We sell 400 V drives to builders of machine tools and handling robots, and they keep asking for a matching 3 kW AC servo motor with a holding brake and position feedback built in. It should give 9.55 N m all day at 3,000 rpm in air of 0 to 40 °C, bolted to a steel plate of about 400 x 400 x 20 mm. Peak is 28.65 N m, top speed 4,500 rpm. The drive runs on 380 to 480 V, gives 10 A continuous and 30 A peak, and trips when the feedback reports more than 100 °C. The brake only holds a stopped axis: 10 N m, on 24 V ±10% and no more than 25 W. Feedback is 20 bits a turn, serial, on 5 V.

The front has to fit our customers' machines: 130 mm square flange, four 9 mm holes on a 145 mm circle, pilot 82 h7 x 3 mm. The shaft is 24 h6 with its tip 55 mm from the flange, 47 mm of it usable, an 8 x 7 x 36 key and an M6 centre thread. It carries 490 N radially at the middle of the usable length and 98 N of thrust. Existing cable sets plug in from above: MIL-5015 size 20 with nine pins for power and brake, M23 with 17 pins for feedback. Keep it within 190 mm behind the flange face, 120 mm from shaft centre to the top of the connectors, and 10.5 kg. IP65.

Plan on 10,000 a year. We have our own presses, machining, grinding, winding, welding and paint lines, and we're happy to pay for tooling. Regular suppliers cover castings, forgings, extrusions, plastics, rubber, powder metal, springs, magnets and electronics.

# The design

**What the axis asks for**

3,000 W at 314 rad/s is 9.55 N m. The side load of 490 N acts 31.5 mm in front of the flange. With bearings centred 15 and 126 mm behind it, the front one carries 490 x 157.5 / 111 = 695 N and the rear one 205 N. The hard part is room: motor, brake and encoder share 190 mm, in a sealed case without a fan.

**Putting the brake round the rear bearing**

The plain layout sets rotor, bearing, brake and encoder in a row. It adds 14 mm of bearing, 2 mm of spring and shim and a 4 mm wall to what I draw here, which uses up the whole 190 mm. So the brake magnet is a ring of 110 x 19 mm with a 54 mm bore, and the rear bearing sits inside it. The motor ends 170 mm behind the flange.

**Twelve coils and ten poles**

The stator bore is 76 mm and the stack 62 mm long. Rated torque then asks 9.55 / (2π x 0.038² x 0.062) = 17 kPa of shear in the air gap, a moderate value. Twelve separate teeth would wind fuller, but they put twelve joints in the yoke and in a bore that faces a 0.7 mm gap. I stamp one ring and needle-wind it through 3.4 mm slot mouths. The rotor sheet comes out of the same strip, from the stator's bore.

Each coil has 58 turns of 0.9 mm wire. At 9.8 A the copper loses 12 x 4.9² x 0.28 = 81 W cold. Film liners and two moulded end insulators keep wire from iron.

The field alternates at 250 Hz at rated speed, which favours thin sheet. I take 0.5 mm M400-50A: 124 sheets a stack, where 0.35 mm needs 177. The price is iron loss, and it shows in the check.

Twenty NdFeB magnets sit in two rows on a 66 mm core. Ten poles and twelve slots cog every 6 degrees, so the rows are staggered by 3. At 4,500 rpm each 16.4 g magnet pulls outward with 0.0164 x 0.0348 x 471² = 127 N; adhesive and an aramid band hold it, the band at 10 x 127 / (2π x 31 x 0.3) = 22 MPa of several hundred.

**A case that carries heat and clears the bolts**

The housing is extruded 6063, 110 mm long. A casting would need draft along the bore. Its corner notches have a 9 mm radius almost concentric with the mounting bolts, so heads and tools get in. An iron case would add nearly 3 kg to the estimated 1.7 kg of aluminium and break the mass limit.

The stack is shrunk in with 0.18 mm of interference. Heating to 150 °C opens the 120 mm bore by 120 x 23e-6 x 130 = 0.36 mm. Cold, the wall stands at 0.18 / 120 x 70,000 = 105 MPa on average, and higher where it is thin and at the groove roots.

Both shields are die-cast A380, since they combine spigots, seats, ribs and screw bosses. Bearing seats and spigots are turned afterwards.

**Shaft, bearings and seal**

The C45 shaft is the output. The largest circle left beside the output keyway is 20 mm, and alone it would see 16 x 28,650 / (π x 20³) = 18 MPa at peak torque. The side load bends the shoulder with 32 x 490 x 23.5 / (π x 24³) = 8 MPa. Tripled by notches, both stay below C45's fatigue limits of roughly 150 and 250 MPa. A 6206 at the front is clamped and locates the rotor; its 30 mm bore passes over the seal's track of 29.8 mm. A 6204 floats at the rear. A wave spring preloads the pair with 81 N/mm x 1.8 mm = 146 N, above the 98 N of thrust, so thrust does not unload the balls. The seal lip runs at π x 0.0298 x 75 = 7 m/s at top speed, which calls for a hardened track. The model has none yet: the shaft's drawing must ask for 55 HRC.

**A brake that leaves with the rear shield**

Nine springs of 51 N close the brake, and the coil opens it. Only the disc's rim rubs, between radii 41 and 46.5 mm. Nominal torque is 2 x 0.35 x 459 x 0.0438 = 14 N m. The disc slides on a 48 mm hexagon, wider than the 47 mm bearing, so all of the brake but its hub draws off over the bearing. The coil takes 24² / 30 = 19 W, and 23 W at 26.4 V.

Magnet body, hub and spacers are sintered. Armature and end plate are blanked and ground flat. The spacers' length, less the armature and the disc, leaves the 0.2 mm gap.

**An encoder that ignores shaft growth**

Between the front bearing and the code disc, 80 K of warming shifts aluminium against steel by about 142 x 11e-6 x 80 = 0.12 mm. With a disc fixed straight to the shaft, that would widen the 0.5 mm optical gap. The encoder therefore has two 6801 bearings of its own. One screw clamps its hub to the shaft, and a thin spring plate stops its body turning while letting it move along the axis. A glass disc of 1,024 lines is to be interpolated 1,024-fold for 20 bits. A radial gap of 0.3 mm round the shaft's tail and the sealed rear bearing keep lining dust out.

**Leads and connectors**

A board ring on the coil ends joins the twelve coils. Three phase leads and two brake leads pass through a sleeved hole into a die-cast pedestal, where they lie in loops so that the power receptacle lifts clear for clipping pins. The earth lead ends on a bare face of the housing, and bare feet and pads earth pedestal and shell. The power receptacle's top is 105 mm above the shaft centre. The feedback leads loop round the encoder inside its cover.

**Assembly and service**

The wound stator is shrunk into the housing. The rotor is pressed through the front bearing, and shield and rotor enter together. The brake is screwed to the rear shield, held open with 24 V, and slid over the bearing on to its hub. Encoder, cover, pedestal and oil seal follow. Service runs backwards: the brake's pins out of the power receptacle, cover, encoder, rear shield with brake, and then the hub's slim nose leaves room for a puller behind the bearing.

**Check against the brief**

- 9.55 N m continuous at 40 °C: missed, by estimate. The encoder would report about 107 °C if the stated plate is painted black, and more on a bare one, and the drive trips at 100 °C. Until a heat run says otherwise, duty must be limited; the remedy is step 1 below.
- Peak 28.65 N m: to be tested. The estimate is 29.4 N m in the gap at 30 A less 0.3 of friction, and it leaves out leakage at the stack's ends. Step 1 works it out again.
- 4,500 rpm: to be tested under load. The motor generates √3 x 10.3 x 471 / (3 x 9.8) = 286 V between lines, and about 320 V with cold magnets, below 380 V; the winding's inductive drop must still be added.
- Current: rated torque at 9.8 A by estimate, against 10 A; to be tested.
- Insulation for 480 V: not shown; work out the clearances, then test.
- Shaft loads: met; 695 N is small for a 6206, rated at roughly 19 kN.
- Brake, 10 N m: missed by 1% at the worst. With friction of 0.28 and springs 10% weak it holds 10.1 N m when new, and 9.9 N m once the gap has worn to 0.36 mm. Step 2 should lift this to 10.4 N m, which a torque test must confirm.
- Brake supply: 23 W at 26.4 V with the coil at 20 °C, but 25.2 W when it starts at 0 °C, so the 25 W are missed by 1% until it warms (step 3). Release at 21.6 V is to be tested; the estimate for a hot coil is 810 N of pull against about 460 N of springs.
- Feedback, 20 bits, serial, 5 V: not shown. The modelled board lacks interpolator, 3.3 V regulator, serial driver and temperature sensor; add them to suit the buyer's protocol, then test.
- Flange, pilot, shaft and connectors: met as given, but the buyer has yet to name the cable sets' pin assignment.
- Length 170 of 190 mm, height 105 of 120 mm, mass 9.2 of 10.5 kg: met.
- IP65: to be tested, after sealing the earth screw, whose uncoated thread runs into the case.

Also open: the braked shaft has about 1 degree of lash from the play at the hexagon and the spacers, which the buyer must judge. The winding has no sensor, so the drive must guard it by current and time; if the buyer's can't, it needs one. The roots of the innermost housing grooves may yield once after shrinking: work out the stress and the grip left, and make them shallower if need be.

**To do next**

The model that follows has none of this yet, and all three hold up its release.

1. Stamp both stacks from low-loss 0.35 mm sheet, and work out the peak torque again, with end leakage, since such sheet saturates sooner. The encoder's rise of 67 K must fall below 60 K, on a bare plate too: work out the saving, prove it in a heat run, and lengthen the stack if either falls short.
2. Order the 51 N brake springs to within 5%, not 10%: the weakest set then holds 9.9 x 0.95 / 0.90 = 10.4 N m, and the strongest asks 459 x 1.05 = 482 N of the coil. Test both with the gap worn to 0.36 mm: the torque, since the friction of 0.28 is assumed, and the release at 21.6 V with a hot coil.
3. Wind the brake coil with 790 turns of the same wire, not 770: 25.2 x 770 / 790 = 24.6 W, at the same pull. Wire varies by a few per cent, and at 0 °C copper has 0.92 of its resistance at 20 °C, so pass only coils that measure at least 26.4² / (25 x 0.92) = 30.3 ohm at 20 °C.

design.py (build123d, millimetres) builds the pieces and their assembly, and ends with product, the parts list, where each made piece names the folder of its shop programs. Its other words: bodies: what moves as one, the first standing still; joins: how the copies of a body hold; joints: a tree, each at 0 in the pose drawn; after: joints that move first; loose: taken away before the rest moves; stops: copies that meet at the end of a range; springs: their two ends; cables: drawn only; order: each copy with the way it comes from, and how far; show: about six seconds of the product at work; stands: false if it is held, hung or bolted down; mounted: what a wall, door or bench holds; in_place: wound, tied or threaded where it sits; carries: the load of its use; yearly: how many are made in a year; spec: the ratings, loads, sizes and flows of such a product; drives: what moves each axis; tools: tool points with their payload; tolerances: datums, sizes and fits that matter, by piece. Part 1 of 3:

FILE: design.py
"""AC servo motor: 130 mm flange, 3 kW at 3000 rpm, holding brake, optical encoder."""

from math import cos, hypot, radians, sin, sqrt, tan

from build123d import *


# Round pieces have the motor's axis as z, pointing rearward, and y up.
# A name that ends in _Z is a depth behind the flange face. Profiles are (radius, z, corner radius).

# ---- General
STOCK = 0.5  # on cast faces that are machined
LEAD = 0.5  # lead-in chamfers
NOSE = 0.4  # inside corners of turned shoulders
LAND = 0.2  # the flat at the foot of a sintered chamfer
CAST_R = 0.8  # inside corners of castings
SPIGOT_PLAY = 0.03
PITCH = {2: 0.4, 2.5: 0.45, 3: 0.5, 4: 0.7, 5: 0.8, 6: 1.0}
CLEAR = {2: 2.2, 3: 3.4, 4: 4.5, 5: 5.5}
DRILL_POINT = 140
CORD, GLAND_DEPTH, GLAND_WIDTH = 1.5, 1.15, 2  # O-rings
GASKET, GASKET_SEATED, GASKET_WEB, FLANGE_HOLE = 1.0, 0.8, 3.1, 3.2
COUNTERSINK_D = 6.72  # ISO 10642 M3

FLANGE, FLANGE_R, FLANGE_Z, FLANGE_DRAFT = 130, 11, 14, 1.3
AXIS_HEIGHT = FLANGE / 2
BOLT_CIRCLE, BOLT_HOLE = 145, 9
HEAD_SEAT_D, HEAD_SEAT_Z = 19, 7.5  # the ears are cored out round the mounting bolts
PILOT_D, PILOT_H = 82, 3
DISH_IN, DISH_STEP, DISH_OUT, DISH_DEPTH = 28, 34.5, 37.5, 1.2
TIE_X, TIE_Y, TIE_SEAT_D, TIE_SEAT_Z = 37, 56.3, 9.5, 6
SEAL_D, SEAL_W = 48, 7
SEAL_Z = SEAL_W - PILOT_H
SHOULDER_D = 44
FRONT_BEARING, FRONT_BEARING_Z = (30, 62, 16), 7  # 6206
COLLAR_Z = FRONT_BEARING_Z + FRONT_BEARING[2]
RETAINER_ID, RETAINER_D, RETAINER_T, RETAINER_CIRCLE_R = 55, 76.5, 2.5, 34  # clamps the bearing's outer ring
RETAINER_BOSS_D, RETAINER_THREAD, RETAINER_NIP = 7, 8.5, 0.15  # the ring stands proud of the hub by the nip
FRONT_HUB_R, FRONT_HUB_Z, FRONT_WALL_Z = 35, COLLAR_Z - RETAINER_NIP, 4.5
RIBS, RIB_T = 8, 3.4
SPIGOT_L, SPIGOT_WALL = 5, 2.8
CORE_PIN, CORE_PIN_D = (38.3, 49), 3.4  # thins the corners beside the tie screws
POCKET_X, POCKET_Y, POCKET_W, POCKET_R = 61.3, (-29.5, 39), 2.8, 1.2  # cored in the shields' joint faces

BODY, ARM, NOTCH_R, ARM_R, HOUSING_Z = 129, 84, 9, 2, 124
GROOVES, GROOVE_W, GROOVE_DEPTH = (15, 22, 29, 36), 3.2, 3
TOP = BODY / 2
STATOR_D, FRONT_BORE = 120, 119
TIE_THREAD = 13
LEAD_HOLE_D, LEAD_HOLE_Z = 14, 110.5
GROMMET_WALL, GROMMET_L, GROMMET_Y = 0.7, 6, 59
EARTH_Z, LOCK_Z = 80, 59
SPOT_DEPTH, FOOT_SPOT_D, LUG_SPOT_W, LUG_ANGLE = 0.2, 6.5, 9, 14  # bare faces for the pedestal's feet and the earth lug
LABEL_W, LABEL_L, LABEL_T = 28, 20, 0.2

# ---- Stator: 12 slots
STACK_Z, SHEET, SHEETS = 28, 0.5, 124
STACK = SHEET * SHEETS
STACK_END_Z = STACK_Z + STACK
SLOTS, STATOR_BORE, SHRINK_FIT = 12, 76, 0.18
TOOTH_W, TIP_X, YOKE_X, SLOT_OPENING, SLOT_LIP_X = 11, 40.8, 53, 3.4, 39.1
KEYING_W, KEYING_DEPTH = 4.2, 1.7
PEG_R, PEG_ANGLES, PEG_HOLE, PEG_H, PEG_PLAY = 56.3, (30, 120, 210, 300), 3, 2.5, 0.3
LINER_T, LINER_R, LINER_LEG, LINER_LAP = 0.25, 0.5, 3, 2.5  # it stands out of the stack by the lap, beside both insulators
INSULATOR_ID, INSULATOR_OD, INSULATOR_T, INSULATOR_PLAY = 77.4, 117, 1.6, 0.1
SADDLE_T, SADDLE_R, INNER_CHEEK_W, INNER_CHEEK_H, OUTER_CHEEK_H = 3.5, 1, 14, 7.5, 9
POST_L, POST_W, POST_H, WIRE_SLOT, WIRE_SLOT_Z = 3.6, 3.8, 11.2, 1.1, 7
RING_PEG_D, RING_PEG_H, RING_PEG_HOLE, RING_PEG_ANGLES = 2, 3, 2.2, (0, 180, 300)  # the ring goes on in one way only
COIL_IN, COIL_OUT, COIL_BUILD = 41.3, 52.5, (4.1, 7.1)
WIRE_D, COIL_END_X, COIL_END_Y, COIL_END_H = 0.9, 54.8, 6.5, 0.6
RING_ID, RING_OD, BOARD_T = 82, 117, 1.6
RING_Z = STACK_END_Z + POST_H
COIL_HOLE, PHASE_HOLE, PHASE_R, PHASE_ANGLES = 1.2, 1.9, 55, (75, 90, 105)

# ---- Rotor: 10 poles in two rows
POLES, STAGGER, CORE_D, CORE_BORE = 10, 3, 66, 34
POLE_RIB_W, POLE_RIB_H = 1.4, 0.8
MAGNET_T, MAGNET_EDGE, MAGNET_SPAN, BAND_T = 4, 2.6, 33, 0.3
BALANCE_D, BALANCE_T, BALANCE_HOLES, BALANCE_HOLE_D, BALANCE_HOLE_R = 52, 3, 8, 4, 21.7

# ---- Shaft
SHAFT_D, SHAFT_TIP, SHAFT_USABLE, END_THREAD = 24, 55, 47, 20
OUTPUT_KEY, OUTPUT_KEY_DEPTH = (8, 7, 36), 4  # DIN 6885 form C
CORE_KEY, CORE_KEY_DEPTH = (10, 8, 56), 5  # DIN 6885 form A
HUB_KEY, HUB_KEY_DEPTH = (6, 6, 14), 3.5  # DIN 6885 form A
KEY_TOP_PLAY, KEY_SIDE_PLAY, KEY_FIT = 0.3, 0.04, 0.02
SHAFT_RING_D, SHAFT_RING_T, SHAFT_GROOVE_W = 28.6, 1.5, 1.6  # DIN 471 30 x 1.5
SEAL_TRACK_D, SEAL_TRACK_Z = 29.8, 3  # the bearing passes over the lip's track without touching it
SEAL_LEAD, SEAL_LEAD_ANGLE = 1.25, 25  # lead-in for the lip to DIN 3760
COLLAR_D, NECK_D, HUB_SEAT_D, TAIL_SHOULDER_D, TAIL_D = 38, 28, 22, 16, 8
BEARING_FIT, CORE_FIT, HUB_FIT, SLIDE_FIT, GLUE_PLAY = 0.01, 0.05, 0.03, 0.02, 0.03
UNDERCUT_W, UNDERCUT = 2, 0.25  # grinding reliefs
HUB_Z, TAIL_Z, TAIL_END_Z, TAIL_THREAD = 101, 142, 154, 8

# ---- Rear shield
REAR_Z = 134
REAR_SEAT_Z = 129
REAR_BEARING, REAR_BEARING_Z = (20, 47, 14), 119  # 6204
SHIM_T, SHIM_ID, WAVE_H, WAVE_T, WAVES, WAVE_ID, WAVE_OD = 0.3, 37, 1.7, 0.45, 4, 38, 46
WAVE_Z = REAR_BEARING_Z + REAR_BEARING[2] + SHIM_T
BEARING_GLAND_Z = 125  # an O-ring keeps the floating ring from creeping
BOSS_D, BOSS_PLAY = 54, 0.3
TAIL_HOLE = TAIL_SHOULDER_D + 0.6  # a gap seal in front of the encoder
DRUM_IN, DRUM_OUT, DRUM_Z, POCKET_Z = 56.4, 59, 138, 130.5
PLATFORM_R, PLATFORM_Z, REGISTER_D, REGISTER_PLAY, REGISTER_Z = 39.5, 140, 67, 0.1, 142
EAR_CIRCLE_R, EAR_R, EAR_T = 42.5, 4.8, 4.8

# ---- Brake: 24 V, 19 W, holds 10 N m
BRAKE_D, BRAKE_L, BRAKE_GAP, BRAKE_CIRCLE_R = 110, 19, 0.2, 50.5
BRAKE_Z = REAR_Z - BRAKE_L
WINDOW_IN, WINDOW_OUT, WINDOW_DEPTH = 33.5, 46, 15
BOBBIN_L, BOBBIN_WALL, BOBBIN_DRAFT, BOBBIN_PLAY = 14.75, 1, 0.15, 0.15
SPRING_D, SPRING_WIRE, SPRING_COILS, SPRING_FREE, SPRING_POCKET = 6, 1, 10, 21.5, 6.3
SPRING_FITTED = WINDOW_DEPTH + BRAKE_GAP
SPACER_ANGLES = (15, 135, 255)
SPRING_ANGLES = [a for a in range(15, 360, 30) if a not in SPACER_ANGLES]
BRAKE_SCREW_ANGLES = (30, 150, 300)  # the brake goes on in one way only, with its leads on top
BRAKE_THREAD, SPACER_THREAD, BONDED_SEAL = 8, 7, (4.9, 8.6, 1)
LEAD_NOTCH_W, LEAD_NOTCH_DEPTH = 6, 3.5
ARMATURE_T, ARMATURE_ID, DISC_T, DISC_D = 3.75, 56, 4, 93
END_PLATE_T, END_PLATE_ID, END_PLATE_D, END_PLATE_EAR = 2.9, 58, 95, 9
DISC_RIM_R, DISC_RELIEF = 41, 0.3
SPACER_D, SPACER_BORE, SPACER_PLAY = 6.4, 3.2, 0.2
SPACER_L = BRAKE_GAP + ARMATURE_T + DISC_T
DISC_Z = BRAKE_Z - SPACER_L
HEX, HEX_R, HEX_PLAY, HEX_LEAD = 48, 3, 0.15, 1  # wider than the rear bearing, so that the brake comes off with the rear shield
HUB_NOSE_D, HUB_NOSE_L = 27, 6.5  # leaves room for a puller behind the bearing

# ---- Encoder
LEAF_T, LEAF_IN, LEAF_OUT, LEAF_TAB_W, LEAF_INNER_R, LEAF_OUTER_R = 0.3, 21, 24.5, 7, 15.5, 28.5
ENCODER_Z = REGISTER_Z + LEAF_T
ENCODER_BEARING, ENCODER_SHIM, ENCODER_SHOULDER_Z = (12, 21, 5), (18, 20.8, 1), 144.3  # 6801; the shim parts the outer rings only
ENCODER_BEARING_ZS = (ENCODER_SHOULDER_Z, ENCODER_SHOULDER_Z + ENCODER_BEARING[2] + ENCODER_SHIM[2])
ENCODER_D, ENCODER_NOSE_D, ENCODER_ROOM_D, ENCODER_STEP_Z, ENCODER_FLOOR_Z = 48, 40, 38, 150, 155.5
TABLE_D, TABLE_Z, CODE_DISC_Z, CODE_DISC_D, CODE_DISC_BORE, CODE_DISC_T = 20, 156, 157.3, 36, 12.1, 1
ARRAY, ARRAY_T, MASK_T, OPTICAL_GAP = 4, 1, 0.3, 0.5
ENCODER_BOARD_Z = CODE_DISC_Z + CODE_DISC_T + OPTICAL_GAP + MASK_T + ARRAY_T
ENCODER_HUB_END_Z, BOARD_HOLE = 158.8, 9
TRACK_R, TRACK_ANGLE, LAMP_Z, LAMP_HOLE, LAMP_SLOT = 15.5, 225, 149.5, 4.8, 6
LAMP_PIN_L, LAMP_PITCH = 2.3, 2.54
BOARD_SCREW_R, BOARD_SCREW_ANGLES, BOARD_THREAD, LEAF_THREAD = 21.2, (20, 160, 280), 5, 7
SOCKET_R, SOCKET_DEPTH, SOCKET_H, SOCKET_PITCH = 18, 4.05, 4.25, 1.25  # JST GH, side entry

# ---- Encoder cover and its receptacle
COVER_Z, COVER_R, COVER_WALL, COVER_RIM_T, COVER_DRAFT = 170, 36.5, 2.5, 3, 1.5
PAD_W, PAD_HOLE = 29, 20.5
SIGNAL_Z, SIGNAL_D, SIGNAL_H, SIGNAL_FLANGE, SIGNAL_PITCH, SIGNAL_HOLE = 154, 23, 19.2, 25.8, 19.8, 2.7  # M23 x 1, square flange
PAD_THREAD = 5  # blind

# ---- Pedestal and power receptacle
POWER_Z, PEDESTAL, PEDESTAL_R, PEDESTAL_H, PEDESTAL_DRAFT, PEDESTAL_BORE = 87.5, 33.5, 3.5, 16, 1.5, 27
DUCT_W, DUCT_L, DUCT_HIGH, DUCT_LOW, DUCT_WALL = 21, 34.5, 12.7, 4.5, 2.4
POWER_D, POWER_H, POWER_PITCH, RECEPTACLE_T = 31.75, 23, 27, 3
FOOT_D, FOOT_PLAY, POWER_GASKET_D = 6, 0.3, 32  # bare feet and pads earth the pedestal and the receptacle, and stop the gaskets' squeeze
POWER_PIN, POWER_PIN_R, POWER_CUP = 2.4, 8.5, 6
SIGNAL_PIN, SIGNAL_CUP = 1, 5.5
LUG_T, WASHER_T, LUG_L = 0.8, 0.8, 9

# ---- Shipping sleeve
SLEEVE_Z, SLEEVE_L, SLEEVE_CONE, SLEEVE_WALL = -9, 52, 9, 1
SLEEVE_MOUTH_R, SLEEVE_NECK_R, SLEEVE_TIP_R = 16.5, 14.8, 9.5
SLEEVE_GRIP = 0.2


def polar(r, angle):
    return r * cos(radians(angle)), r * sin(radians(angle))


def turned_by(point, angle):
    x, y, *corner = point
    c, s = polar(1, angle)
    return (x * c - y * s, x * s + y * c, *corner)


def mirrored(half):
    """An outline from its half above the x axis."""
    return [*half, *[(x, -y, *corner) for x, y, *corner in reversed(half) if y]]


def lean(depth, draft):
    return depth * tan(radians(draft))


TIES = [turned_by((TIE_X, TIE_Y), a) for a in range(0, 360, 90)]
BOLTS = [polar(BOLT_CIRCLE / 2, a) for a in range(45, 360, 90)]
EARS = [polar(EAR_CIRCLE_R, a) for a in range(45, 360, 90)]
RETAINER_SCREWS = [polar(RETAINER_CIRCLE_R, a) for a in range(0, 360, 90)]
SPACERS = [polar(BRAKE_CIRCLE_R, a) for a in SPACER_ANGLES]
SPRINGS = [polar(BRAKE_CIRCLE_R, a) for a in SPRING_ANGLES]
BRAKE_SCREWS = [polar(BRAKE_CIRCLE_R, a) for a in BRAKE_SCREW_ANGLES]
BOARD_SCREWS = [polar(BOARD_SCREW_R, a) for a in BOARD_SCREW_ANGLES]
LEAF_INNER = [(0, LEAF_INNER_R), (0, -LEAF_INNER_R)]
LEAF_OUTER = [(LEAF_OUTER_R, 0), (-LEAF_OUTER_R, 0)]
POWER_SCREWS = [(x * POWER_PITCH / 2, y * POWER_PITCH / 2) for x, y in ((1, 1), (-1, 1), (-1, -1), (1, -1))]
SIGNAL_SCREWS = [(x * SIGNAL_PITCH / 2, y * SIGNAL_PITCH / 2) for x, y in ((1, 1), (-1, 1), (-1, -1), (1, -1))]
# MIL-5015 insert 20-18: lettered clockwise as seen on the pins, with H at the shell's key
POWER_PINS = {"I": (0, 0), **{letter: polar(POWER_PIN_R, 180 - 45 * k) for k, letter in enumerate("ABCDEFGH", 1)}}
SIGNAL_PINS = [(0, 0), *[polar(3.4, 72 * k) for k in range(5)], *[polar(6.8, 360 * k / 11) for k in range(11)]]
TEETH = [360 * k / SLOTS for k in range(SLOTS)]
COIL_ENDS = [turned_by((COIL_END_X, side * COIL_END_Y), a) for a in TEETH for side in (-1, 1)]
PHASE_PADS = [polar(PHASE_R, a) for a in PHASE_ANGLES]
PEGS = [polar(PEG_R, a) for a in PEG_ANGLES]
RING_PEGS = [polar(COIL_END_X, a) for a in RING_PEG_ANGLES]


def outline(points, plane=Plane.XY):
    """A sketch through points; a third number rounds that corner."""
    with BuildSketch(plane) as sketch:
        Polygon(*[p[:2] for p in points], align=None)
        for radius in sorted({p[2] for p in points if len(p) > 2}):
            corners = sketch.vertices()
            fillet([corners.sort_by_distance(p[:2])[0] for p in points if p[2:] == (radius,)], radius)
    return sketch.sketch


def profile(*points):
    """The half section of a round feature."""
    return outline(points, Plane.XZ)


def band(inner, outer, z0, z1):
    return profile((inner, z0), (outer, z0), (outer, z1), (inner, z1))


def blind_thread(d, depth):
    """A tapped hole down from z = 0, drilled three pitches deeper."""
    core, drilled = (d - PITCH[d]) / 2, depth + 3 * PITCH[d]
    with BuildPart() as hole:
        revolve(profile((0, 0), (d / 2, 0), (d / 2, -depth), (core, -depth), (core, -drilled), (0, -drilled - core / tan(radians(DRILL_POINT / 2)))))
    return hole.part


def facing_front(z, points):
    """Places on a face that looks toward the shaft end."""
    return [Location((x, y, z), (180, 0, 0)) for x, y in points]


def facing_rear(z, points):
    return [Location((x, y, z)) for x, y in points]


def facing_up(height, points):
    """Places (across, depth) on a face that looks up."""
    return [Location((x, height, z), (-90, 0, 0)) for x, z in points]


# ======================================================================== Case

FRONT_SPIGOT_R = (FRONT_BORE - SPIGOT_PLAY) / 2
FRONT_GLAND_Z = FLANGE_Z + 1.5
PILOT_CUT = [(PILOT_D / 2 - 2 * LEAD, -PILOT_H - LEAD), (PILOT_D / 2, -PILOT_H + LEAD), (PILOT_D / 2, 0, NOSE), (FLANGE * 0.7, 0)]
SEAL_CUT = [(SEAL_D / 2 + 2 * LEAD, -PILOT_H - LEAD), (SEAL_D / 2, -PILOT_H + LEAD), (SEAL_D / 2, SEAL_Z, NOSE), (SHOULDER_D / 2 - 2, SEAL_Z)]
FRONT_SPIGOT_CUT = [(FRONT_SPIGOT_R - 2 * LEAD, FLANGE_Z + SPIGOT_L + LEAD), (FRONT_SPIGOT_R, FLANGE_Z + SPIGOT_L - LEAD), (FRONT_SPIGOT_R, FLANGE_Z, NOSE), (FLANGE * 0.7, FLANGE_Z)]
FRONT_HUB_CUT = [(FRONT_BEARING[1] / 2 - 1, FRONT_HUB_Z), (RETAINER_D / 2 + 1, FRONT_HUB_Z)]
FRONT_SEAT_CUT = [
    (FRONT_BEARING[1] / 2 + 2 * LEAD, FRONT_HUB_Z + LEAD), (FRONT_BEARING[1] / 2, FRONT_HUB_Z - LEAD),
    (FRONT_BEARING[1] / 2, FRONT_BEARING_Z, NOSE), (SHOULDER_D / 2, FRONT_BEARING_Z), (SHOULDER_D / 2, SEAL_Z - 1),
]


def joint_pockets(spigot, mouth_z, floor_z):
    """Two pockets between the spigot and the rim, which the housing's end covers."""
    r = spigot + 0.8
    start = sqrt(r**2 - (POCKET_X - POCKET_W) ** 2)
    with BuildPart() as pockets:
        for low, high in ((POCKET_Y[0], -start), (start, POCKET_Y[1])):
            for z, less in ((mouth_z, 0), (floor_z, lean(abs(floor_z - mouth_z), 3.5))):
                with BuildSketch(Plane.XY.offset(z)) as section:
                    with Locations((POCKET_X - less, low + less)):
                        Rectangle(POCKET_X / 3, high - low - 2 * less, align=(Align.MAX, Align.MIN))
                    Circle(r + less, mode=Mode.SUBTRACT)
                    fillet(section.vertices(), POCKET_R - less)
            loft(ruled=True)
        fillet(pockets.edges().filter_by_position(Axis.Z, floor_z - 0.01, floor_z + 0.01), 0.5)
    return pockets.part


def front_shield_casting():
    hub, hub_z, rim, spigot_z = FRONT_HUB_R, FRONT_HUB_Z + STOCK, FRONT_BORE / 2 - SPIGOT_WALL, FLANGE_Z + SPIGOT_L
    seat, seal, neck = FRONT_BEARING[1] / 2 - 0.3, SEAL_D / 2 - 0.3, SHOULDER_D / 2 - 0.3
    pockets = joint_pockets(FRONT_BORE / 2, FLANGE_Z + STOCK, FRONT_WALL_Z)
    head_seat = revolve(profile((0, HEAD_SEAT_Z), (HEAD_SEAT_D / 2 - 0.45, HEAD_SEAT_Z, CAST_R), (HEAD_SEAT_D / 2, FLANGE_Z + STOCK), (0, FLANGE_Z + STOCK)))
    with BuildPart() as casting:
        with BuildSketch(Plane.XY.offset(-STOCK)):
            RectangleRounded(FLANGE, FLANGE, FLANGE_R)
        extrude(amount=FLANGE_Z + 2 * STOCK, taper=FLANGE_DRAFT)
        # Pilot, spigot and bearing hub
        revolve(profile((0, -PILOT_H), (PILOT_D / 2 + 0.3, -PILOT_H), (PILOT_D / 2 + STOCK, -STOCK, CAST_R), (rim, -STOCK), (rim, 0), (0, 0)))
        revolve(profile((0, FLANGE_Z), (FRONT_BORE / 2 + 0.6, FLANGE_Z), (FRONT_BORE / 2 + 0.3, spigot_z), (hub + 2, spigot_z), (hub + 2, hub_z), (0, hub_z)))
        # Room for the coil ends, and the stepped dish in the pilot's face
        revolve(profile((hub, hub_z), (hub + 0.9, FRONT_WALL_Z, 1.5), (rim - 0.6, FRONT_WALL_Z, 1.5), (rim, spigot_z), (rim, hub_z)), mode=Mode.SUBTRACT)
        revolve(profile(
            (DISH_IN, -PILOT_H), (DISH_IN + 1, 2 * DISH_DEPTH - PILOT_H, 1), (DISH_STEP - 0.5, 2 * DISH_DEPTH - PILOT_H, 1), (DISH_STEP, DISH_DEPTH - PILOT_H),
            (DISH_OUT - 1, DISH_DEPTH - PILOT_H, 1), (DISH_OUT, -PILOT_H)), mode=Mode.SUBTRACT)
        with BuildSketch(Plane.XY.offset(FRONT_WALL_Z - 1)):
            with PolarLocations((hub + rim) / 2, RIBS, 180 / RIBS):
                Rectangle(rim - hub + 2, RIB_T)
        extrude(amount=FLANGE_Z - FRONT_WALL_Z, taper=3)
        fillet([e for e in casting.edges(Select.NEW) if e.center().Z < FLANGE_Z - 1.1], CAST_R)
        # Bosses for the retainer's screws
        with BuildSketch(Plane.XY.offset(hub_z)):
            with Locations(RETAINER_SCREWS):
                Circle(RETAINER_BOSS_D / 2)
        extrude(amount=FRONT_WALL_Z - 1 - hub_z, taper=-1.5)
        # Cored seats and holes
        revolve(profile(
            (0, -PILOT_H), (seal, -PILOT_H), (seal - 0.5, SEAL_Z - STOCK, CAST_R), (neck, SEAL_Z - STOCK), (neck - 0.3, FRONT_BEARING_Z + STOCK),
            (seat - 0.75, FRONT_BEARING_Z + STOCK, CAST_R), (seat, hub_z), (0, hub_z)), mode=Mode.SUBTRACT)
        with BuildSketch(Plane.XY.offset(FLANGE_Z + STOCK)):
            with Locations(BOLTS):
                Circle(BOLT_HOLE / 2 - 0.25)
        extrude(amount=-FLANGE_Z - 2 * STOCK, taper=2.5, mode=Mode.SUBTRACT)
        with PolarLocations(0, 4):
            add(pockets, mode=Mode.SUBTRACT)
        with BuildSketch(Plane.XY.offset(FLANGE_Z + STOCK)):
            with Locations([turned_by(CORE_PIN, a) for a in range(0, 360, 90)]):
                Circle(CORE_PIN_D / 2)
        extrude(amount=TIE_SEAT_Z - FLANGE_Z - STOCK, taper=3.5, mode=Mode.SUBTRACT)
        with Locations(BOLTS):
            add(head_seat, mode=Mode.SUBTRACT)
        with BuildSketch(Plane.XY.offset(-STOCK)):
            with Locations(TIES):
                Circle(TIE_SEAT_D / 2 - 0.25)
        extrude(amount=TIE_SEAT_Z, taper=4, mode=Mode.SUBTRACT)
        with BuildSketch(Plane.XY.offset(FLANGE_Z + STOCK)):
            with Locations(TIES):
                Circle(CLEAR[5] / 2 - 0.25)
        extrude(amount=TIE_SEAT_Z - FLANGE_Z - 2 * STOCK, taper=3.2, mode=Mode.SUBTRACT)
    return casting.part


def make_front_shield():
    with BuildPart() as shield:
        add(front_shield_casting())
        revolve(profile(*PILOT_CUT, (PILOT_CUT[-1][0], PILOT_CUT[0][1])), mode=Mode.SUBTRACT)
        revolve(profile(*SEAL_CUT, (SEAL_CUT[-1][0], SEAL_CUT[0][1])), mode=Mode.SUBTRACT)
        revolve(profile(*FRONT_SPIGOT_CUT, (FRONT_SPIGOT_CUT[-1][0], FRONT_SPIGOT_CUT[0][1])), mode=Mode.SUBTRACT)
        revolve(profile(*FRONT_SEAT_CUT, (0, FRONT_SEAT_CUT[-1][1]), (0, FRONT_SEAT_CUT[0][1])), mode=Mode.SUBTRACT)
        revolve(band(FRONT_SPIGOT_R - GLAND_DEPTH, FRONT_BORE / 2, FRONT_GLAND_Z, FRONT_GLAND_Z + GLAND_WIDTH), mode=Mode.SUBTRACT)
        revolve(band(0, FRONT_HUB_CUT[-1][0], FRONT_HUB_Z, FRONT_HUB_Z + 2 * STOCK), mode=Mode.SUBTRACT)
        with Locations(facing_rear(FRONT_HUB_Z, RETAINER_SCREWS)):
            add(blind_thread(3, RETAINER_THREAD), mode=Mode.SUBTRACT)
        with Locations(BOLTS):
            Hole(BOLT_HOLE / 2)
        with Locations(facing_front(0, TIES)):
            CounterBoreHole(CLEAR[5] / 2, TIE_SEAT_D / 2, TIE_SEAT_Z)
    return shield.part


def make_bearing_retainer():
    """Stainless, since it stands close to the magnets."""
    with BuildPart() as retainer:
        revolve(band(RETAINER_ID / 2, RETAINER_D / 2, 0, RETAINER_T))
        with Locations(facing_rear(RETAINER_T, RETAINER_SCREWS)):
            CounterSinkHole(CLEAR[3] / 2, COUNTERSINK_D / 2, counter_sink_angle=90)
    return retainer.part


def body_outline(grooved):
    """The cross of the housing; the top leaves out the two grooves under the pedestal."""
    points = []
    for turn in range(0, 360, 90):
        places = [side * g for g in GROOVES[turn == 90:] for side in (-1, 1)] if grooved else []
        arm = [(TOP, -ARM / 2, ARM_R)]
        for y in sorted(places):
            arm += [(TOP, y - GROOVE_W / 2, 0.5), (TOP - GROOVE_DEPTH, y - GROOVE_W / 2, 1), (TOP - GROOVE_DEPTH, y + GROOVE_W / 2, 1), (TOP, y + GROOVE_W / 2, 0.5)]
        arm += [(TOP, ARM / 2, ARM_R), (ARM / 2, ARM / 2, NOTCH_R)]
        points += [turned_by(p, turn) for p in arm]
    return points


HOUSING_BORE = [
    (STATOR_D / 2 + LEAD, HOUSING_Z), (STATOR_D / 2, HOUSING_Z - 2 * LEAD), (STATOR_D / 2, STACK_Z),
    (FRONT_BORE / 2, STACK_Z), (FRONT_BORE / 2, FLANGE_Z + 2 * LEAD), (FRONT_BORE / 2 + LEAD, FLANGE_Z),
]
PEDESTAL_SCREWS = [(x, POWER_Z + z) for x, z in POWER_SCREWS]
SPOT_Y, LUG_SPOT_L = TOP - SPOT_DEPTH, LUG_L - 3


def make_housing():
    with BuildPart() as housing:
        extrude(outline(body_outline(True), Plane.XY.offset(FLANGE_Z)), HOUSING_Z - FLANGE_Z)
        revolve(profile((0, HOUSING_Z), *HOUSING_BORE, (0, FLANGE_Z)), mode=Mode.SUBTRACT)
        with Locations(facing_front(FLANGE_Z, TIES) + facing_rear(HOUSING_Z, TIES)):
            add(blind_thread(5, TIE_THREAD), mode=Mode.SUBTRACT)
        with Locations(facing_up(TOP, [(0, LEAD_HOLE_Z)])):
            Hole(LEAD_HOLE_D / 2, 10)
        with Locations(facing_up(TOP, PEDESTAL_SCREWS)):
            CounterBoreHole(3 / 2, FOOT_SPOT_D / 2, SPOT_DEPTH, 10)
        with BuildSketch(Plane((0, TOP, EARTH_Z), x_dir=(0, 0, 1), z_dir=(0, 1, 0))):
            with PolarLocations(LUG_SPOT_L / 2, 1, LUG_ANGLE):
                SlotCenterToCenter(LUG_SPOT_L, LUG_SPOT_W)
        extrude(amount=-SPOT_DEPTH, mode=Mode.SUBTRACT)
        with Locations(facing_up(TOP, [(0, EARTH_Z), (0, LOCK_Z)])):
            Hole(4 / 2, 10)
    return housing.part


REAR_SPIGOT_R = (STATOR_D - SPIGOT_PLAY) / 2
REAR_GLAND_Z = HOUSING_Z - 1.5 - GLAND_WIDTH
WAVE_FLOOR_Z = WAVE_Z + WAVE_H
BOSS_R = (BOSS_D - BOSS_PLAY) / 2
REGISTER_R = (REGISTER_D - REGISTER_PLAY) / 2
REAR_SPIGOT_CUT = [(REAR_SPIGOT_R - 2 * LEAD, HOUSING_Z - SPIGOT_L - LEAD), (REAR_SPIGOT_R, HOUSING_Z - SPIGOT_L + LEAD), (REAR_SPIGOT_R, HOUSING_Z, NOSE), (BODY * 0.62, HOUSING_Z)]
REAR_SEAT_CUT = [
    (REAR_BEARING[1] / 2 + 2 * LEAD, REAR_BEARING_Z - LEAD), (REAR_BEARING[1] / 2, REAR_BEARING_Z + LEAD),
    (REAR_BEARING[1] / 2, WAVE_FLOOR_Z, NOSE), (TAIL_HOLE / 2 + LEAD, WAVE_FLOOR_Z), (TAIL_HOLE / 2, WAVE_FLOOR_Z + LEAD), (TAIL_HOLE / 2, DRUM_Z + LEAD),
]
BRAKE_SEAT_CUT = [(BOSS_R - 2 * LEAD, REAR_BEARING_Z - LEAD), (BOSS_R, REAR_BEARING_Z + LEAD), (BOSS_R, REAR_Z), (DRUM_IN - 0.8, REAR_Z)]
REGISTER_CUT = [(LEAF_OUT - 1, REGISTER_Z), (REGISTER_R - LEAD, REGISTER_Z), (REGISTER_R, REGISTER_Z - LEAD), (REGISTER_R, PLATFORM_Z, NOSE), (EAR_CIRCLE_R + EAR_R + 2, PLATFORM_Z)]


def screw_seats(width, z):
    """They open into the corner notches."""
    with BuildSketch(Plane.XY.offset(z)) as seats:
        with PolarLocations(0, 4):
            with Locations((TIE_X + TIE_SEAT_D / 2, TIE_Y)):
                SlotCenterToCenter(TIE_SEAT_D, width)
    return seats.sketch


def rear_shield_casting():
    spigot_z, rim, seat = HOUSING_Z - SPIGOT_L, STATOR_D / 2 - SPIGOT_WALL, REAR_BEARING[1] / 2 - 0.3
    pockets = joint_pockets(STATOR_D / 2, HOUSING_Z - STOCK, POCKET_Z)
    with BuildPart() as casting:
        extrude(outline(body_outline(False), Plane.XY.offset(HOUSING_Z - STOCK)), REAR_Z - HOUSING_Z + STOCK, taper=1.5)
        # Spigot, drum, platform and register
        revolve(profile(
            (0, spigot_z), (STATOR_D / 2 + 0.3, spigot_z), (STATOR_D / 2 + STOCK, HOUSING_Z - STOCK), (DRUM_OUT + 2, REAR_Z),
            (DRUM_OUT + 0.3, REAR_Z, 1), (DRUM_OUT, DRUM_Z, 1.5), (PLATFORM_R + 0.3, DRUM_Z, 0.5), (PLATFORM_R, PLATFORM_Z + STOCK),
            (REGISTER_R + 0.6, PLATFORM_Z + STOCK, CAST_R), (REGISTER_R + 0.3, REGISTER_Z + STOCK), (REGISTER_R - 2.2, REGISTER_Z + STOCK),
            (REGISTER_R - 2.6, DRUM_Z, 1), (0, DRUM_Z)))
        with BuildSketch(Plane.XY.offset(DRUM_Z)):
            with Locations(EARS):
                Circle(EAR_R + 0.2)
        extrude(amount=PLATFORM_Z + STOCK - DRUM_Z, taper=4)
        with BuildSketch(Plane.XY.offset(DRUM_Z)):
            with Locations(LEAF_OUTER):
                Circle(LEAF_TAB_W / 2 + 0.3)
        extrude(amount=REGISTER_Z + STOCK - DRUM_Z, taper=4)
        # Room for the brake round the bearing boss, and the cored seat
        revolve(profile(
            (BOSS_R + 0.3, spigot_z), (BOSS_R + 0.95, REAR_Z - STOCK, CAST_R), (DRUM_IN, REAR_Z - STOCK, CAST_R), (rim, spigot_z)), mode=Mode.SUBTRACT)
        revolve(profile(
            (0, spigot_z), (seat, spigot_z), (seat - 0.65, WAVE_FLOOR_Z - STOCK, CAST_R), (TAIL_HOLE / 2 - 0.3, WAVE_FLOOR_Z - STOCK),
            (TAIL_HOLE / 2 - 0.6, DRUM_Z), (0, DRUM_Z)), mode=Mode.SUBTRACT)
        with PolarLocations(0, 4):
            add(pockets, mode=Mode.SUBTRACT)
        extrude(screw_seats(TIE_SEAT_D - STOCK, REAR_Z), REAR_SEAT_Z + STOCK - REAR_Z, taper=4.5, mode=Mode.SUBTRACT)
    return casting.part


def make_rear_shield():
    with BuildPart() as shield:
        add(rear_shield_casting())
        for cut in (REAR_SPIGOT_CUT, BRAKE_SEAT_CUT):
            revolve(profile(*cut, (cut[-1][0], cut[0][1])), mode=Mode.SUBTRACT)
        revolve(profile(*REAR_SEAT_CUT, (0, REAR_SEAT_CUT[-1][1]), (0, REAR_SEAT_CUT[0][1])), mode=Mode.SUBTRACT)
        revolve(profile(*REGISTER_CUT, (REGISTER_CUT[-1][0], REGISTER_Z + 1), (REGISTER_CUT[0][0], REGISTER_Z + 1)), mode=Mode.SUBTRACT)
        revolve(band(REAR_SPIGOT_R - GLAND_DEPTH, STATOR_D / 2, REAR_GLAND_Z, REAR_GLAND_Z + GLAND_WIDTH), mode=Mode.SUBTRACT)
        revolve(band(0, REAR_BEARING[1] / 2 + GLAND_DEPTH, BEARING_GLAND_Z, BEARING_GLAND_Z + GLAND_WIDTH), mode=Mode.SUBTRACT)
        extrude(screw_seats(TIE_SEAT_D, REAR_SEAT_Z), REAR_Z - REAR_SEAT_Z, mode=Mode.SUBTRACT)
        for d, places in ((CLEAR[5], TIES), (CLEAR[4], BRAKE_SCREWS), (4, EARS), (3, LEAF_OUTER)):
            with Locations(facing_rear(REGISTER_Z, places)):
                Hole(d / 2, REGISTER_Z - HOUSING_Z)
    return shield.part


COVER_GLAND_R = REGISTER_D / 2 + GLAND_WIDTH
COVER_CUT = [
    (COVER_GLAND_R, PLATFORM_Z), (COVER_GLAND_R, PLATFORM_Z + GLAND_DEPTH), (REGISTER_D / 2 + 0.3, PLATFORM_Z + GLAND_DEPTH),
    (REGISTER_D / 2, PLATFORM_Z + GLAND_DEPTH + 0.3), (REGISTER_D / 2, REGISTER_Z + 1), (REGISTER_D / 2 - 1, REGISTER_Z + 2),
]
PAD_SCREWS = [(x, SIGNAL_Z + z) for x, z in SIGNAL_SCREWS]


def pad_core(inner, outer):
    """The tapered pin that cores the receptacle's hole, between two heights."""
    r = [PAD_HOLE / 2 - 0.3 + lean(y - PLATFORM_R, 3) for y in (inner, outer)]
    with BuildPart() as pin:
        with Locations(facing_up(inner, [(0, SIGNAL_Z)])):
            Cone(*r, outer - inner, align=(Align.CENTER, Align.CENTER, Align.MIN))
    return pin.part


def encoder_cover_casting():
    mouth, length, inner = PLATFORM_Z - STOCK, COVER_Z - PLATFORM_Z + STOCK, REGISTER_D / 2 - 0.25
    pin = pad_core(inner - 4, PLATFORM_R + 2)
    with BuildPart() as casting:
        revolve(profile(
            (0, mouth), (PLATFORM_R, mouth), (PLATFORM_R - 0.2, PLATFORM_Z + COVER_RIM_T), (COVER_R, PLATFORM_Z + COVER_RIM_T, 1),
            (COVER_R - lean(length, COVER_DRAFT), COVER_Z, 2.5), (0, COVER_Z)))
        with BuildSketch(Plane.XY.offset(mouth)):
            with PolarLocations(EAR_CIRCLE_R - EAR_R, 4, 45):
                SlotCenterToCenter(2 * EAR_R, 2 * EAR_R)
        extrude(amount=EAR_T + STOCK, taper=3)
        with BuildSketch(Plane.XY.offset(mouth)):
            with Locations((0, PLATFORM_R + 1.1)):
                RectangleRounded(PAD_W + 1, PLATFORM_R / 2, 2, align=(Align.CENTER, Align.MAX))
        extrude(amount=length, taper=COVER_DRAFT)
        revolve(profile((0, mouth), (inner, mouth), (inner - lean(length, 1.8), COVER_Z - COVER_WALL, 1.5), (0, COVER_Z - COVER_WALL)), mode=Mode.SUBTRACT)
        add(pin, mode=Mode.SUBTRACT)
    return casting.part


def make_encoder_cover():
    with BuildPart() as cover:
        add(encoder_cover_casting())
        split(bisect_by=Plane.XY.offset(PLATFORM_Z), keep=Keep.TOP)
        split(bisect_by=Plane.XZ.offset(-PLATFORM_R), keep=Keep.TOP)
        revolve(profile((0, PLATFORM_Z), *COVER_CUT, (0, COVER_CUT[-1][1])), mode=Mode.SUBTRACT)
        with Locations(facing_rear(PLATFORM_Z + EAR_T, EARS)):
            Hole(CLEAR[4] / 2, EAR_T)
        with Locations(facing_up(PLATFORM_R, [(0, SIGNAL_Z)])):
            Hole(PAD_HOLE / 2, 12)
        with Locations(facing_up(PLATFORM_R, PAD_SCREWS)):
            add(blind_thread(2.5, PAD_THREAD), mode=Mode.SUBTRACT)
    return cover.part


def duct(width, length, high, low):
    """The pedestal's sloping tail, along x."""
    start = PEDESTAL / 2
    with BuildPart() as tail:
        with BuildSketch():
            with Locations((length / 2, 0)):
                RectangleRounded(length, width, width / 5)
        extrude(amount=high, taper=3)
        split(bisect_by=Plane((start, 0, high), z_dir=(high - low, 0, length - start)), keep=Keep.BOTTOM)
    return tail.part


def pedestal_casting():
    """Its body starts at z = 0, with the feet below; its tail covers the housing's lead hole."""
    spread = lean(PEDESTAL_H, PEDESTAL_DRAFT)
    with BuildPart() as casting:
        with BuildSketch():
            RectangleRounded(PEDESTAL + 2 * spread, PEDESTAL + 2 * spread, PEDESTAL_R + spread)
        extrude(amount=PEDESTAL_H, taper=PEDESTAL_DRAFT)
        add(duct(DUCT_W, DUCT_L, DUCT_HIGH, DUCT_LOW))
        # Feet that stand on the housing, and pads that the receptacle stands on
        for z, height in ((0, -GASKET_SEATED - SPOT_DEPTH), (PEDESTAL_H, GASKET_SEATED)):
            with BuildSketch(Plane.XY.offset(z)):
                with Locations(POWER_SCREWS):
                    Circle(FOOT_D / 2)
            extrude(amount=height, taper=5)
        revolve(profile((0, 0), (PEDESTAL_BORE / 2 + lean(PEDESTAL_H, 2.5), 0), (PEDESTAL_BORE / 2, PEDESTAL_H), (0, PEDESTAL_H)), mode=Mode.SUBTRACT)
        add(duct(DUCT_W - 2 * DUCT_WALL, DUCT_L - DUCT_WALL, DUCT_HIGH - DUCT_WALL, DUCT_LOW - DUCT_WALL + 1), mode=Mode.SUBTRACT)
    return casting.part


def make_pedestal():
    with BuildPart() as pedestal:
        add(pedestal_casting())
        with Locations(POWER_SCREWS):
            Hole(CLEAR[3] / 2)
    return pedestal.part


def make_pedestal_gasket():
    """Its corners are cut away round the pedestal's feet."""
    side, notch = PEDESTAL + 2 * lean(PEDESTAL_H, PEDESTAL_DRAFT), FOOT_D + 2 * FOOT_PLAY
    with BuildPart() as gasket:
        with BuildSketch():
            Rectangle(side, side)
            RectangleRounded(DUCT_L, DUCT_W, DUCT_W / 5, align=(Align.MIN, Align.CENTER))
            with PolarLocations(hypot(*POWER_SCREWS[0]) + notch / 2, 4, 45):
                SlotCenterToCenter(notch, notch, mode=Mode.SUBTRACT)
            Circle(hypot(*POWER_SCREWS[0]) - notch / 2 - GASKET_WEB, mode=Mode.SUBTRACT)
            RectangleRounded(DUCT_L - GASKET_WEB, DUCT_W - 2 * GASKET_WEB - 1, 3, align=(Align.MIN, Align.CENTER), mode=Mode.SUBTRACT)
        extrude(amount=GASKET)
    return gasket.part


def make_label():
    with BuildPart() as label:
        with BuildSketch():
            RectangleRounded(LABEL_L, LABEL_W, 1)
        extrude(amount=LABEL_T)
    return label.part


# ====================================================================== Stator

HALF_SLOT = 180 / SLOTS
SLOT_LIP = (SLOT_LIP_X, SLOT_OPENING / 2)
SLOT_TIP = turned_by((TIP_X, -TOOTH_W / 2), HALF_SLOT)
SLOT_ROOT = turned_by((YOKE_X, -TOOTH_W / 2), HALF_SLOT)
SLOT_APEX = (YOKE_X / cos(radians(HALF_SLOT)), 0)
SLOT = mirrored([(STATOR_BORE / 2 - 1.5, SLOT_OPENING / 2), SLOT_LIP, (*SLOT_TIP, 0.5), (*SLOT_ROOT, 0.5), (*SLOT_APEX, 0.5)])
KEYING = mirrored([(STATOR_D / 2 + 1, KEYING_W / 2), (STATOR_D / 2 - KEYING_DEPTH, KEYING_W / 2, 0.3)])


def make_stator_lamination():
    slot, keying = outline(SLOT), outline(KEYING)
    with BuildPart() as lamination:
        with BuildSketch():
            Circle((STATOR_D + SHRINK_FIT) / 2)
            Circle(STATOR_BORE / 2, mode=Mode.SUBTRACT)
            with PolarLocations(0, SLOTS, HALF_SLOT):
                add(slot, mode=Mode.SUBTRACT)
            with PolarLocations(0, 4):
                add(keying, mode=Mode.SUBTRACT)
            with Locations(PEGS):
                Circle(PEG_HOLE / 2, mode=Mode.SUBTRACT)
        extrude(amount=SHEET)
    return lamination.part


LINER_END = tuple(Vector(SLOT_TIP) + (Vector(SLOT_LIP) - Vector(SLOT_TIP)).normalized() * LINER_LEG)[:2]
LINER = mirrored([LINER_END, SLOT_TIP, SLOT_ROOT, SLOT_APEX])  # the side that lies on the iron
LINER_L = STACK + 2 * LINER_LAP


def inset(path, distance):
    """The corners of a path, moved to its right."""
    rights = [(Vector(b) - Vector(a)).normalized().cross(Vector(0, 0, 1)) for a, b in zip(path, path[1:])]
    pairs = zip([rights[0], *rights], [*rights, rights[-1]])
    return [tuple(Vector(p) + (a + b) * (distance / (1 + a.dot(b))))[:2] for p, (a, b) in zip(path, pairs)]


def make_slot_liner():
    inner = inset(LINER, LINER_T)
    section = [LINER[0], *[(*p, LINER_R + LINER_T) for p in LINER[1:-1]], LINER[-1], inner[-1], *[(*p, LINER_R) for p in inner[-2:0:-1]], inner[0]]
    with BuildPart() as liner:
        extrude(outline(section), LINER_L, dir=(0, 0, 1))
    return liner.part


SADDLE_W, CHEEK_X, WALL_X = TOOTH_W - 2 * INSULATOR_PLAY, TIP_X - INSULATOR_PLAY, YOKE_X + INSULATOR_PLAY


def saddle_cores():
    """They hollow the saddles from the side of the iron."""
    with BuildPart() as cores:
        with BuildSketch():
            with PolarLocations((CHEEK_X + WALL_X) / 2, SLOTS):
                RectangleRounded(WALL_X - CHEEK_X - 1, SADDLE_W - 2 * INSULATOR_T, 1)
        extrude(amount=SADDLE_T - INSULATOR_T, taper=3)
    return cores.part


def make_front_insulator():
    """Lies on the end of the stack, between the liners' ends; the wire runs over each saddle between a cheek and the wall."""
    slant = (SADDLE_W - INNER_CHEEK_W) / 2
    saddle = outline(mirrored([(0, SADDLE_W / 2), (SADDLE_T, SADDLE_W / 2, SADDLE_R)]), Plane((CHEEK_X - 0.5, 0, 0), x_dir=(0, 0, 1), z_dir=(1, 0, 0)))
    cheek = outline(mirrored([(CHEEK_X, SADDLE_W / 2), (CHEEK_X + 0.9 * slant, INNER_CHEEK_W / 2), (CHEEK_X - 4, INNER_CHEEK_W / 2)]))
    bar, cores = extrude(saddle, WALL_X - CHEEK_X + 1, dir=(1, 0, 0)), saddle_cores()
    with BuildPart() as insulator:
        # Foot and wall
        revolve(band(0, INSULATOR_OD / 2, 0, INSULATOR_T))
        with BuildSketch():
            RegularPolygon(WALL_X + INSULATOR_T + 0.1, SLOTS, major_radius=False, rotation=HALF_SLOT)
        extrude(amount=OUTER_CHEEK_H, taper=1)
        with BuildSketch():
            RegularPolygon(WALL_X, SLOTS, major_radius=False, rotation=HALF_SLOT)
        extrude(amount=OUTER_CHEEK_H, taper=-1, mode=Mode.SUBTRACT)
        # A saddle and a cheek on each tooth
        with PolarLocations(0, SLOTS):
            add(bar)
        with BuildSketch():
            with PolarLocations(0, SLOTS):
                add(cheek)
            Circle(INSULATOR_ID / 2, mode=Mode.SUBTRACT)
        extrude(amount=INNER_CHEEK_H, taper=1)
        add(cores, mode=Mode.SUBTRACT)
        with BuildSketch():
            with Locations(PEGS):
                Circle((PEG_HOLE - PEG_PLAY) / 2)
        extrude(amount=-PEG_H, taper=4)
    return insulator.part

def make_rear_insulator():
    """The same, with slotted posts that hold the coil ends upright, and pegs that lead the connection ring on to them."""
    base, post_x, slot_l = make_front_insulator(), WALL_X + 0.3 + POST_L / 2, COIL_END_X + WIRE_SLOT / 2 - YOKE_X
    with BuildPart() as insulator:
        add(base)
        with BuildSketch():
            with PolarLocations(post_x, SLOTS):
                with GridLocations(1, 2 * COIL_END_Y, 1, 2):
                    Rectangle(POST_L, POST_W)
            with Locations(RING_PEGS):
                Circle(RING_PEG_D / 2 + 0.4)
        extrude(amount=POST_H, taper=0.6)
        with BuildSketch(Plane.XY.offset(WIRE_SLOT_Z)):
            with PolarLocations(YOKE_X + slot_l / 2, SLOTS):
                with GridLocations(1, 2 * COIL_END_Y, 1, 2):
                    Rectangle(slot_l, WIRE_SLOT)
        extrude(amount=POST_H - WIRE_SLOT_Z, taper=-0.6, mode=Mode.SUBTRACT)
        with BuildSketch(Plane.XY.offset(POST_H)):
            with Locations(RING_PEGS):
                Circle(RING_PEG_D / 2)
        extrude(amount=RING_PEG_H, taper=5)
    return insulator.part


def make_stator_coil():
    """58 turns round the tooth along x, and both ends brought up to the connection ring."""
    width, length, corner = TOOTH_W + 2 * LINER_T + 0.2, STACK + 2 * SADDLE_T, SADDLE_R
    out_z = STACK / 2 + WIRE_SLOT_Z + WIRE_D / 2
    with BuildPart() as coil:
        for x, build in zip((COIL_IN, COIL_OUT), COIL_BUILD):
            with BuildSketch(Plane.YZ.offset(x)):
                RectangleRounded(width + 2 * build, length + 2 * build, corner + build)
        loft(ruled=True)
        with BuildSketch(Plane.YZ.offset(COIL_IN)):
            RectangleRounded(width, length, corner)
        extrude(amount=COIL_OUT - COIL_IN, mode=Mode.SUBTRACT)
        for y in (-COIL_END_Y, COIL_END_Y):
            with BuildLine() as way:
                FilletPolyline((COIL_OUT - 1, y, out_z), (COIL_END_X, y, out_z), (COIL_END_X, y, STACK / 2 + POST_H + BOARD_T + COIL_END_H), radius=1.2)
            with BuildSketch(Plane((COIL_OUT - 1, y, out_z), z_dir=(1, 0, 0))):
                Circle(WIRE_D / 2)
            sweep(path=way.line)
    return coil.part


def make_connection_ring():
    with BuildPart() as ring:
        revolve(band(RING_ID / 2, RING_OD / 2, 0, BOARD_T))
        with Locations(COIL_ENDS):
            Hole(COIL_HOLE / 2)
        with Locations(PHASE_PADS):
            Hole(PHASE_HOLE / 2)
        with Locations(RING_PEGS):
            Hole(RING_PEG_HOLE / 2)
    return ring.part


# ======================================================================= Rotor

BALANCE_Z = STACK_Z - BALANCE_T
CORE_END_Z = STACK_END_Z + BALANCE_T + 1
# (diameter, depth at which it ends), from the tip
SHAFT_STEPS = [
    (SHAFT_D, SHAFT_USABLE - SHAFT_TIP),
    (SEAL_TRACK_D, SEAL_TRACK_Z),
    (FRONT_BEARING[0] + BEARING_FIT, COLLAR_Z),
    (COLLAR_D, BALANCE_Z),
    (CORE_BORE + CORE_FIT, CORE_END_Z),
    (NECK_D, HUB_Z),
    (HUB_SEAT_D + HUB_FIT, REAR_BEARING_Z - 0.5),
    (REAR_BEARING[0] + BEARING_FIT, REAR_BEARING_Z + REAR_BEARING[2] + 0.5),
    (TAIL_SHOULDER_D, TAIL_Z),
    (TAIL_D - SLIDE_FIT, TAIL_END_Z),
]
# (root diameter, from, to)
SHAFT_GROOVES = [
    (SHAFT_RING_D, FRONT_BEARING_Z - SHAFT_GROOVE_W, FRONT_BEARING_Z),
    (FRONT_BEARING[0] - 2 * UNDERCUT, COLLAR_Z - UNDERCUT_W, COLLAR_Z),
    (CORE_BORE - 2 * UNDERCUT, BALANCE_Z, BALANCE_Z + SHAFT_GROOVE_W),
    (HUB_SEAT_D - 2 * UNDERCUT, HUB_Z, HUB_Z + SHAFT_GROOVE_W),
    (REAR_BEARING[0] - 2 * UNDERCUT, REAR_BEARING_Z - 0.5, REAR_BEARING_Z - 0.5 + SHAFT_GROOVE_W),
]
CORE_KEY_Z, HUB_KEY_Z = STACK_Z + STACK / 2, HUB_Z + 2 + HUB_KEY[2] / 2
# (width, floor from the axis, centres of the two round ends); all face -x
KEYWAYS = [
    (OUTPUT_KEY[0] - KEY_FIT, SHAFT_D / 2 - OUTPUT_KEY_DEPTH, -SHAFT_TIP - OUTPUT_KEY[0], OUTPUT_KEY[2] - SHAFT_TIP - OUTPUT_KEY[0] / 2),
    (CORE_KEY[0] - KEY_FIT, CORE_BORE / 2 - CORE_KEY_DEPTH, CORE_KEY_Z - (CORE_KEY[2] - CORE_KEY[0]) / 2, CORE_KEY_Z + (CORE_KEY[2] - CORE_KEY[0]) / 2),
    (HUB_KEY[0] - KEY_FIT, HUB_SEAT_D / 2 - HUB_KEY_DEPTH, HUB_KEY_Z - (HUB_KEY[2] - HUB_KEY[0]) / 2, HUB_KEY_Z + (HUB_KEY[2] - HUB_KEY[0]) / 2),
]


def shaft_profile(steps=SHAFT_STEPS):
    """From the tip to the tail: each step has a chamfer, each shoulder a radius."""
    r = steps[0][0] / 2
    points = [(r - LEAD, -SHAFT_TIP), (r, LEAD - SHAFT_TIP)]
    for (d, z), (after, _) in zip(steps, steps[1:]):
        if z == steps[0][1]:
            points += [(d / 2, z, NOSE), (after / 2 - SEAL_LEAD, z), (after / 2, z + SEAL_LEAD / tan(radians(SEAL_LEAD_ANGLE)))]
        elif z == SEAL_TRACK_Z:
            points += [(d / 2, z), (after / 2, z + LEAD)]
        elif after > d:
            points += [(d / 2, z, NOSE), (after / 2 - LEAD, z), (after / 2, z + LEAD)]
        else:
            points += [(d / 2, z - LEAD), (d / 2 - LEAD, z), (after / 2, z, NOSE)]
    r, z = steps[-1][0] / 2, steps[-1][1]
    return points + [(r, z - LEAD), (r - LEAD, z)]


def make_shaft():
    with BuildPart() as shaft:
        revolve(profile((0, -SHAFT_TIP), *shaft_profile(), (0, TAIL_END_Z)))
        for root, z0, z1 in SHAFT_GROOVES:
            revolve(band(root / 2, COLLAR_D, z0, z1), mode=Mode.SUBTRACT)
        for width, floor, z0, z1 in KEYWAYS:
            with BuildSketch(Plane.YZ.offset(-floor)):
                with Locations((0, (z0 + z1) / 2)):
                    SlotCenterToCenter(z1 - z0, width, rotation=90)
            extrude(amount=-COLLAR_D, mode=Mode.SUBTRACT)
        with Locations(facing_front(-SHAFT_TIP, [(0, 0)])):
            add(blind_thread(6, END_THREAD), mode=Mode.SUBTRACT)
        with Locations((0, 0, TAIL_END_Z)):
            add(blind_thread(4, TAIL_THREAD), mode=Mode.SUBTRACT)
    return shaft.part


def keyway(key, depth, bore):
    """The outline of a hub's keyway, toward -x."""
    top = bore / 2 - depth + key[1] + KEY_TOP_PLAY
    return mirrored([(3 - bore / 2, (key[0] + KEY_SIDE_PLAY) / 2), (-top, (key[0] + KEY_SIDE_PLAY) / 2, 0.3)])


CORE_KEYWAY = keyway(CORE_KEY, CORE_KEY_DEPTH, CORE_BORE)


def make_rotor_lamination():
    """The ribs stand half the stagger off the keyway, so that the row that is turned over is offset by all of it."""
    way = outline(CORE_KEYWAY)
    with BuildPart() as lamination:
        with BuildSketch():
            Circle(CORE_D / 2)
            with PolarLocations(CORE_D / 2, POLES, STAGGER / 2):
                RectangleRounded(2 * POLE_RIB_H, POLE_RIB_W, 0.3)
            Circle(CORE_BORE / 2, mode=Mode.SUBTRACT)
            add(way, mode=Mode.SUBTRACT)
        extrude(amount=SHEET)
    return lamination.part


def make_magnet():
    r, half = CORE_D / 2, MAGNET_SPAN / 2
    with BuildPart() as magnet:
        with BuildSketch():
            with BuildLine():
                ThreePointArc(polar(r, -half), (r, 0), polar(r, half))
                Line(polar(r, half), polar(r + MAGNET_EDGE, half))
                ThreePointArc(polar(r + MAGNET_EDGE, half), (r + MAGNET_T, 0), polar(r + MAGNET_EDGE, -half))
                Line(polar(r + MAGNET_EDGE, -half), polar(r, -half))
            make_face()
        extrude(amount=STACK / 2, dir=(0, 0, 1))
    return magnet.part


def make_magnet_band():
    return tube(CORE_D + 2 * MAGNET_T, CORE_D + 2 * (MAGNET_T + BAND_T), STACK)


def make_balance_ring(bore=CORE_BORE):
    """Its holes take the balancing putty."""
    foot, rim = CORE_BORE / 2 + LAND, BALANCE_D / 2
    with BuildPart() as ring:
        revolve(profile(
            (bore / 2, LEAD), (foot, LEAD), (foot + LEAD, 0), (rim, 0), (rim, BALANCE_T),
            (foot + LEAD, BALANCE_T), (foot, BALANCE_T - LEAD), (bore / 2, BALANCE_T - LEAD)))
        with PolarLocations(BALANCE_HOLE_R, BALANCE_HOLES):
            Hole(BALANCE_HOLE_D / 2)
    return ring.part


SLEEVE_NECK = SLEEVE_L - SLEEVE_CONE


def sleeve_rib(depth):
    grip = SHAFT_D / 2 - SLEEVE_GRIP
    with BuildPart() as rib:
        side = [(SLEEVE_MOUTH_R - 1.4, 4 - SLEEVE_NECK / 2), (grip + lean(depth / 2, 0.6), -depth / 2), (grip, -depth), (SLEEVE_NECK_R - 0.7, 1 - SLEEVE_NECK)]
        extrude(profile(*side), SLEEVE_WALL, both=True)
        with BuildSketch(Plane.XY.offset(-depth)):
            Rectangle(3 * SLEEVE_MOUTH_R, 1.3 * SLEEVE_WALL)
        extrude(amount=depth, taper=0.6, mode=Mode.INTERSECT)
    return rib.part


def make_shipping_sleeve():
    """Its mouth is at z = 0. Three ribs grip the shaft, and a hood covers the key."""
    wall, key_top = SLEEVE_WALL, SHAFT_D / 2 - OUTPUT_KEY_DEPTH + OUTPUT_KEY[1]
    hood_l = SHAFT_TIP + SLEEVE_Z + 0.2
    rib = sleeve_rib(hood_l)
    with BuildPart() as sleeve:
        revolve(profile((0, 0), (SLEEVE_MOUTH_R, 0), (SLEEVE_NECK_R, -SLEEVE_NECK, 3), (SLEEVE_TIP_R, -SLEEVE_L, 1.5), (0, -SLEEVE_L)))
        with BuildSketch():
            with Locations((-key_top - 0.6 - wall, 0)):
                RectangleRounded(key_top, OUTPUT_KEY[0] + 1.4 + 2 * wall, 1.4, align=(Align.MIN, Align.CENTER))
        extrude(amount=-hood_l - wall, taper=0.6)
        revolve(profile((0, 0), (SLEEVE_MOUTH_R - wall, 0), (SLEEVE_NECK_R - wall, 0.3 - SLEEVE_NECK, 2), (SLEEVE_TIP_R - 0.6 * wall, wall - SLEEVE_L, 0.5), (0, wall - SLEEVE_L)), mode=Mode.SUBTRACT)
        with BuildSketch():
            with Locations((-key_top - 0.6, 0)):
                Rectangle(key_top, OUTPUT_KEY[0] + 1.4, align=(Align.MIN, Align.CENTER))
        extrude(amount=-hood_l, taper=0.6, mode=Mode.SUBTRACT)
        with PolarLocations(0, 3):
            add(rib)
    return sleeve.part


# ======================================================================= Brake


def brake_body_compact(stock=0.0):
    """The pole faces are at z = 0."""
    bore, rim = BOSS_D / 2, BRAKE_D / 2
    with BuildPart() as body:
        revolve(profile(
            (bore, -stock), (WINDOW_IN, -stock), (WINDOW_IN, WINDOW_DEPTH), (WINDOW_OUT, WINDOW_DEPTH), (WINDOW_OUT, -stock),
            (rim, -stock), (rim, BRAKE_L), (bore + LAND + LEAD, BRAKE_L), (bore + LAND, BRAKE_L - LEAD), (bore, BRAKE_L - LEAD)))
    return body.part
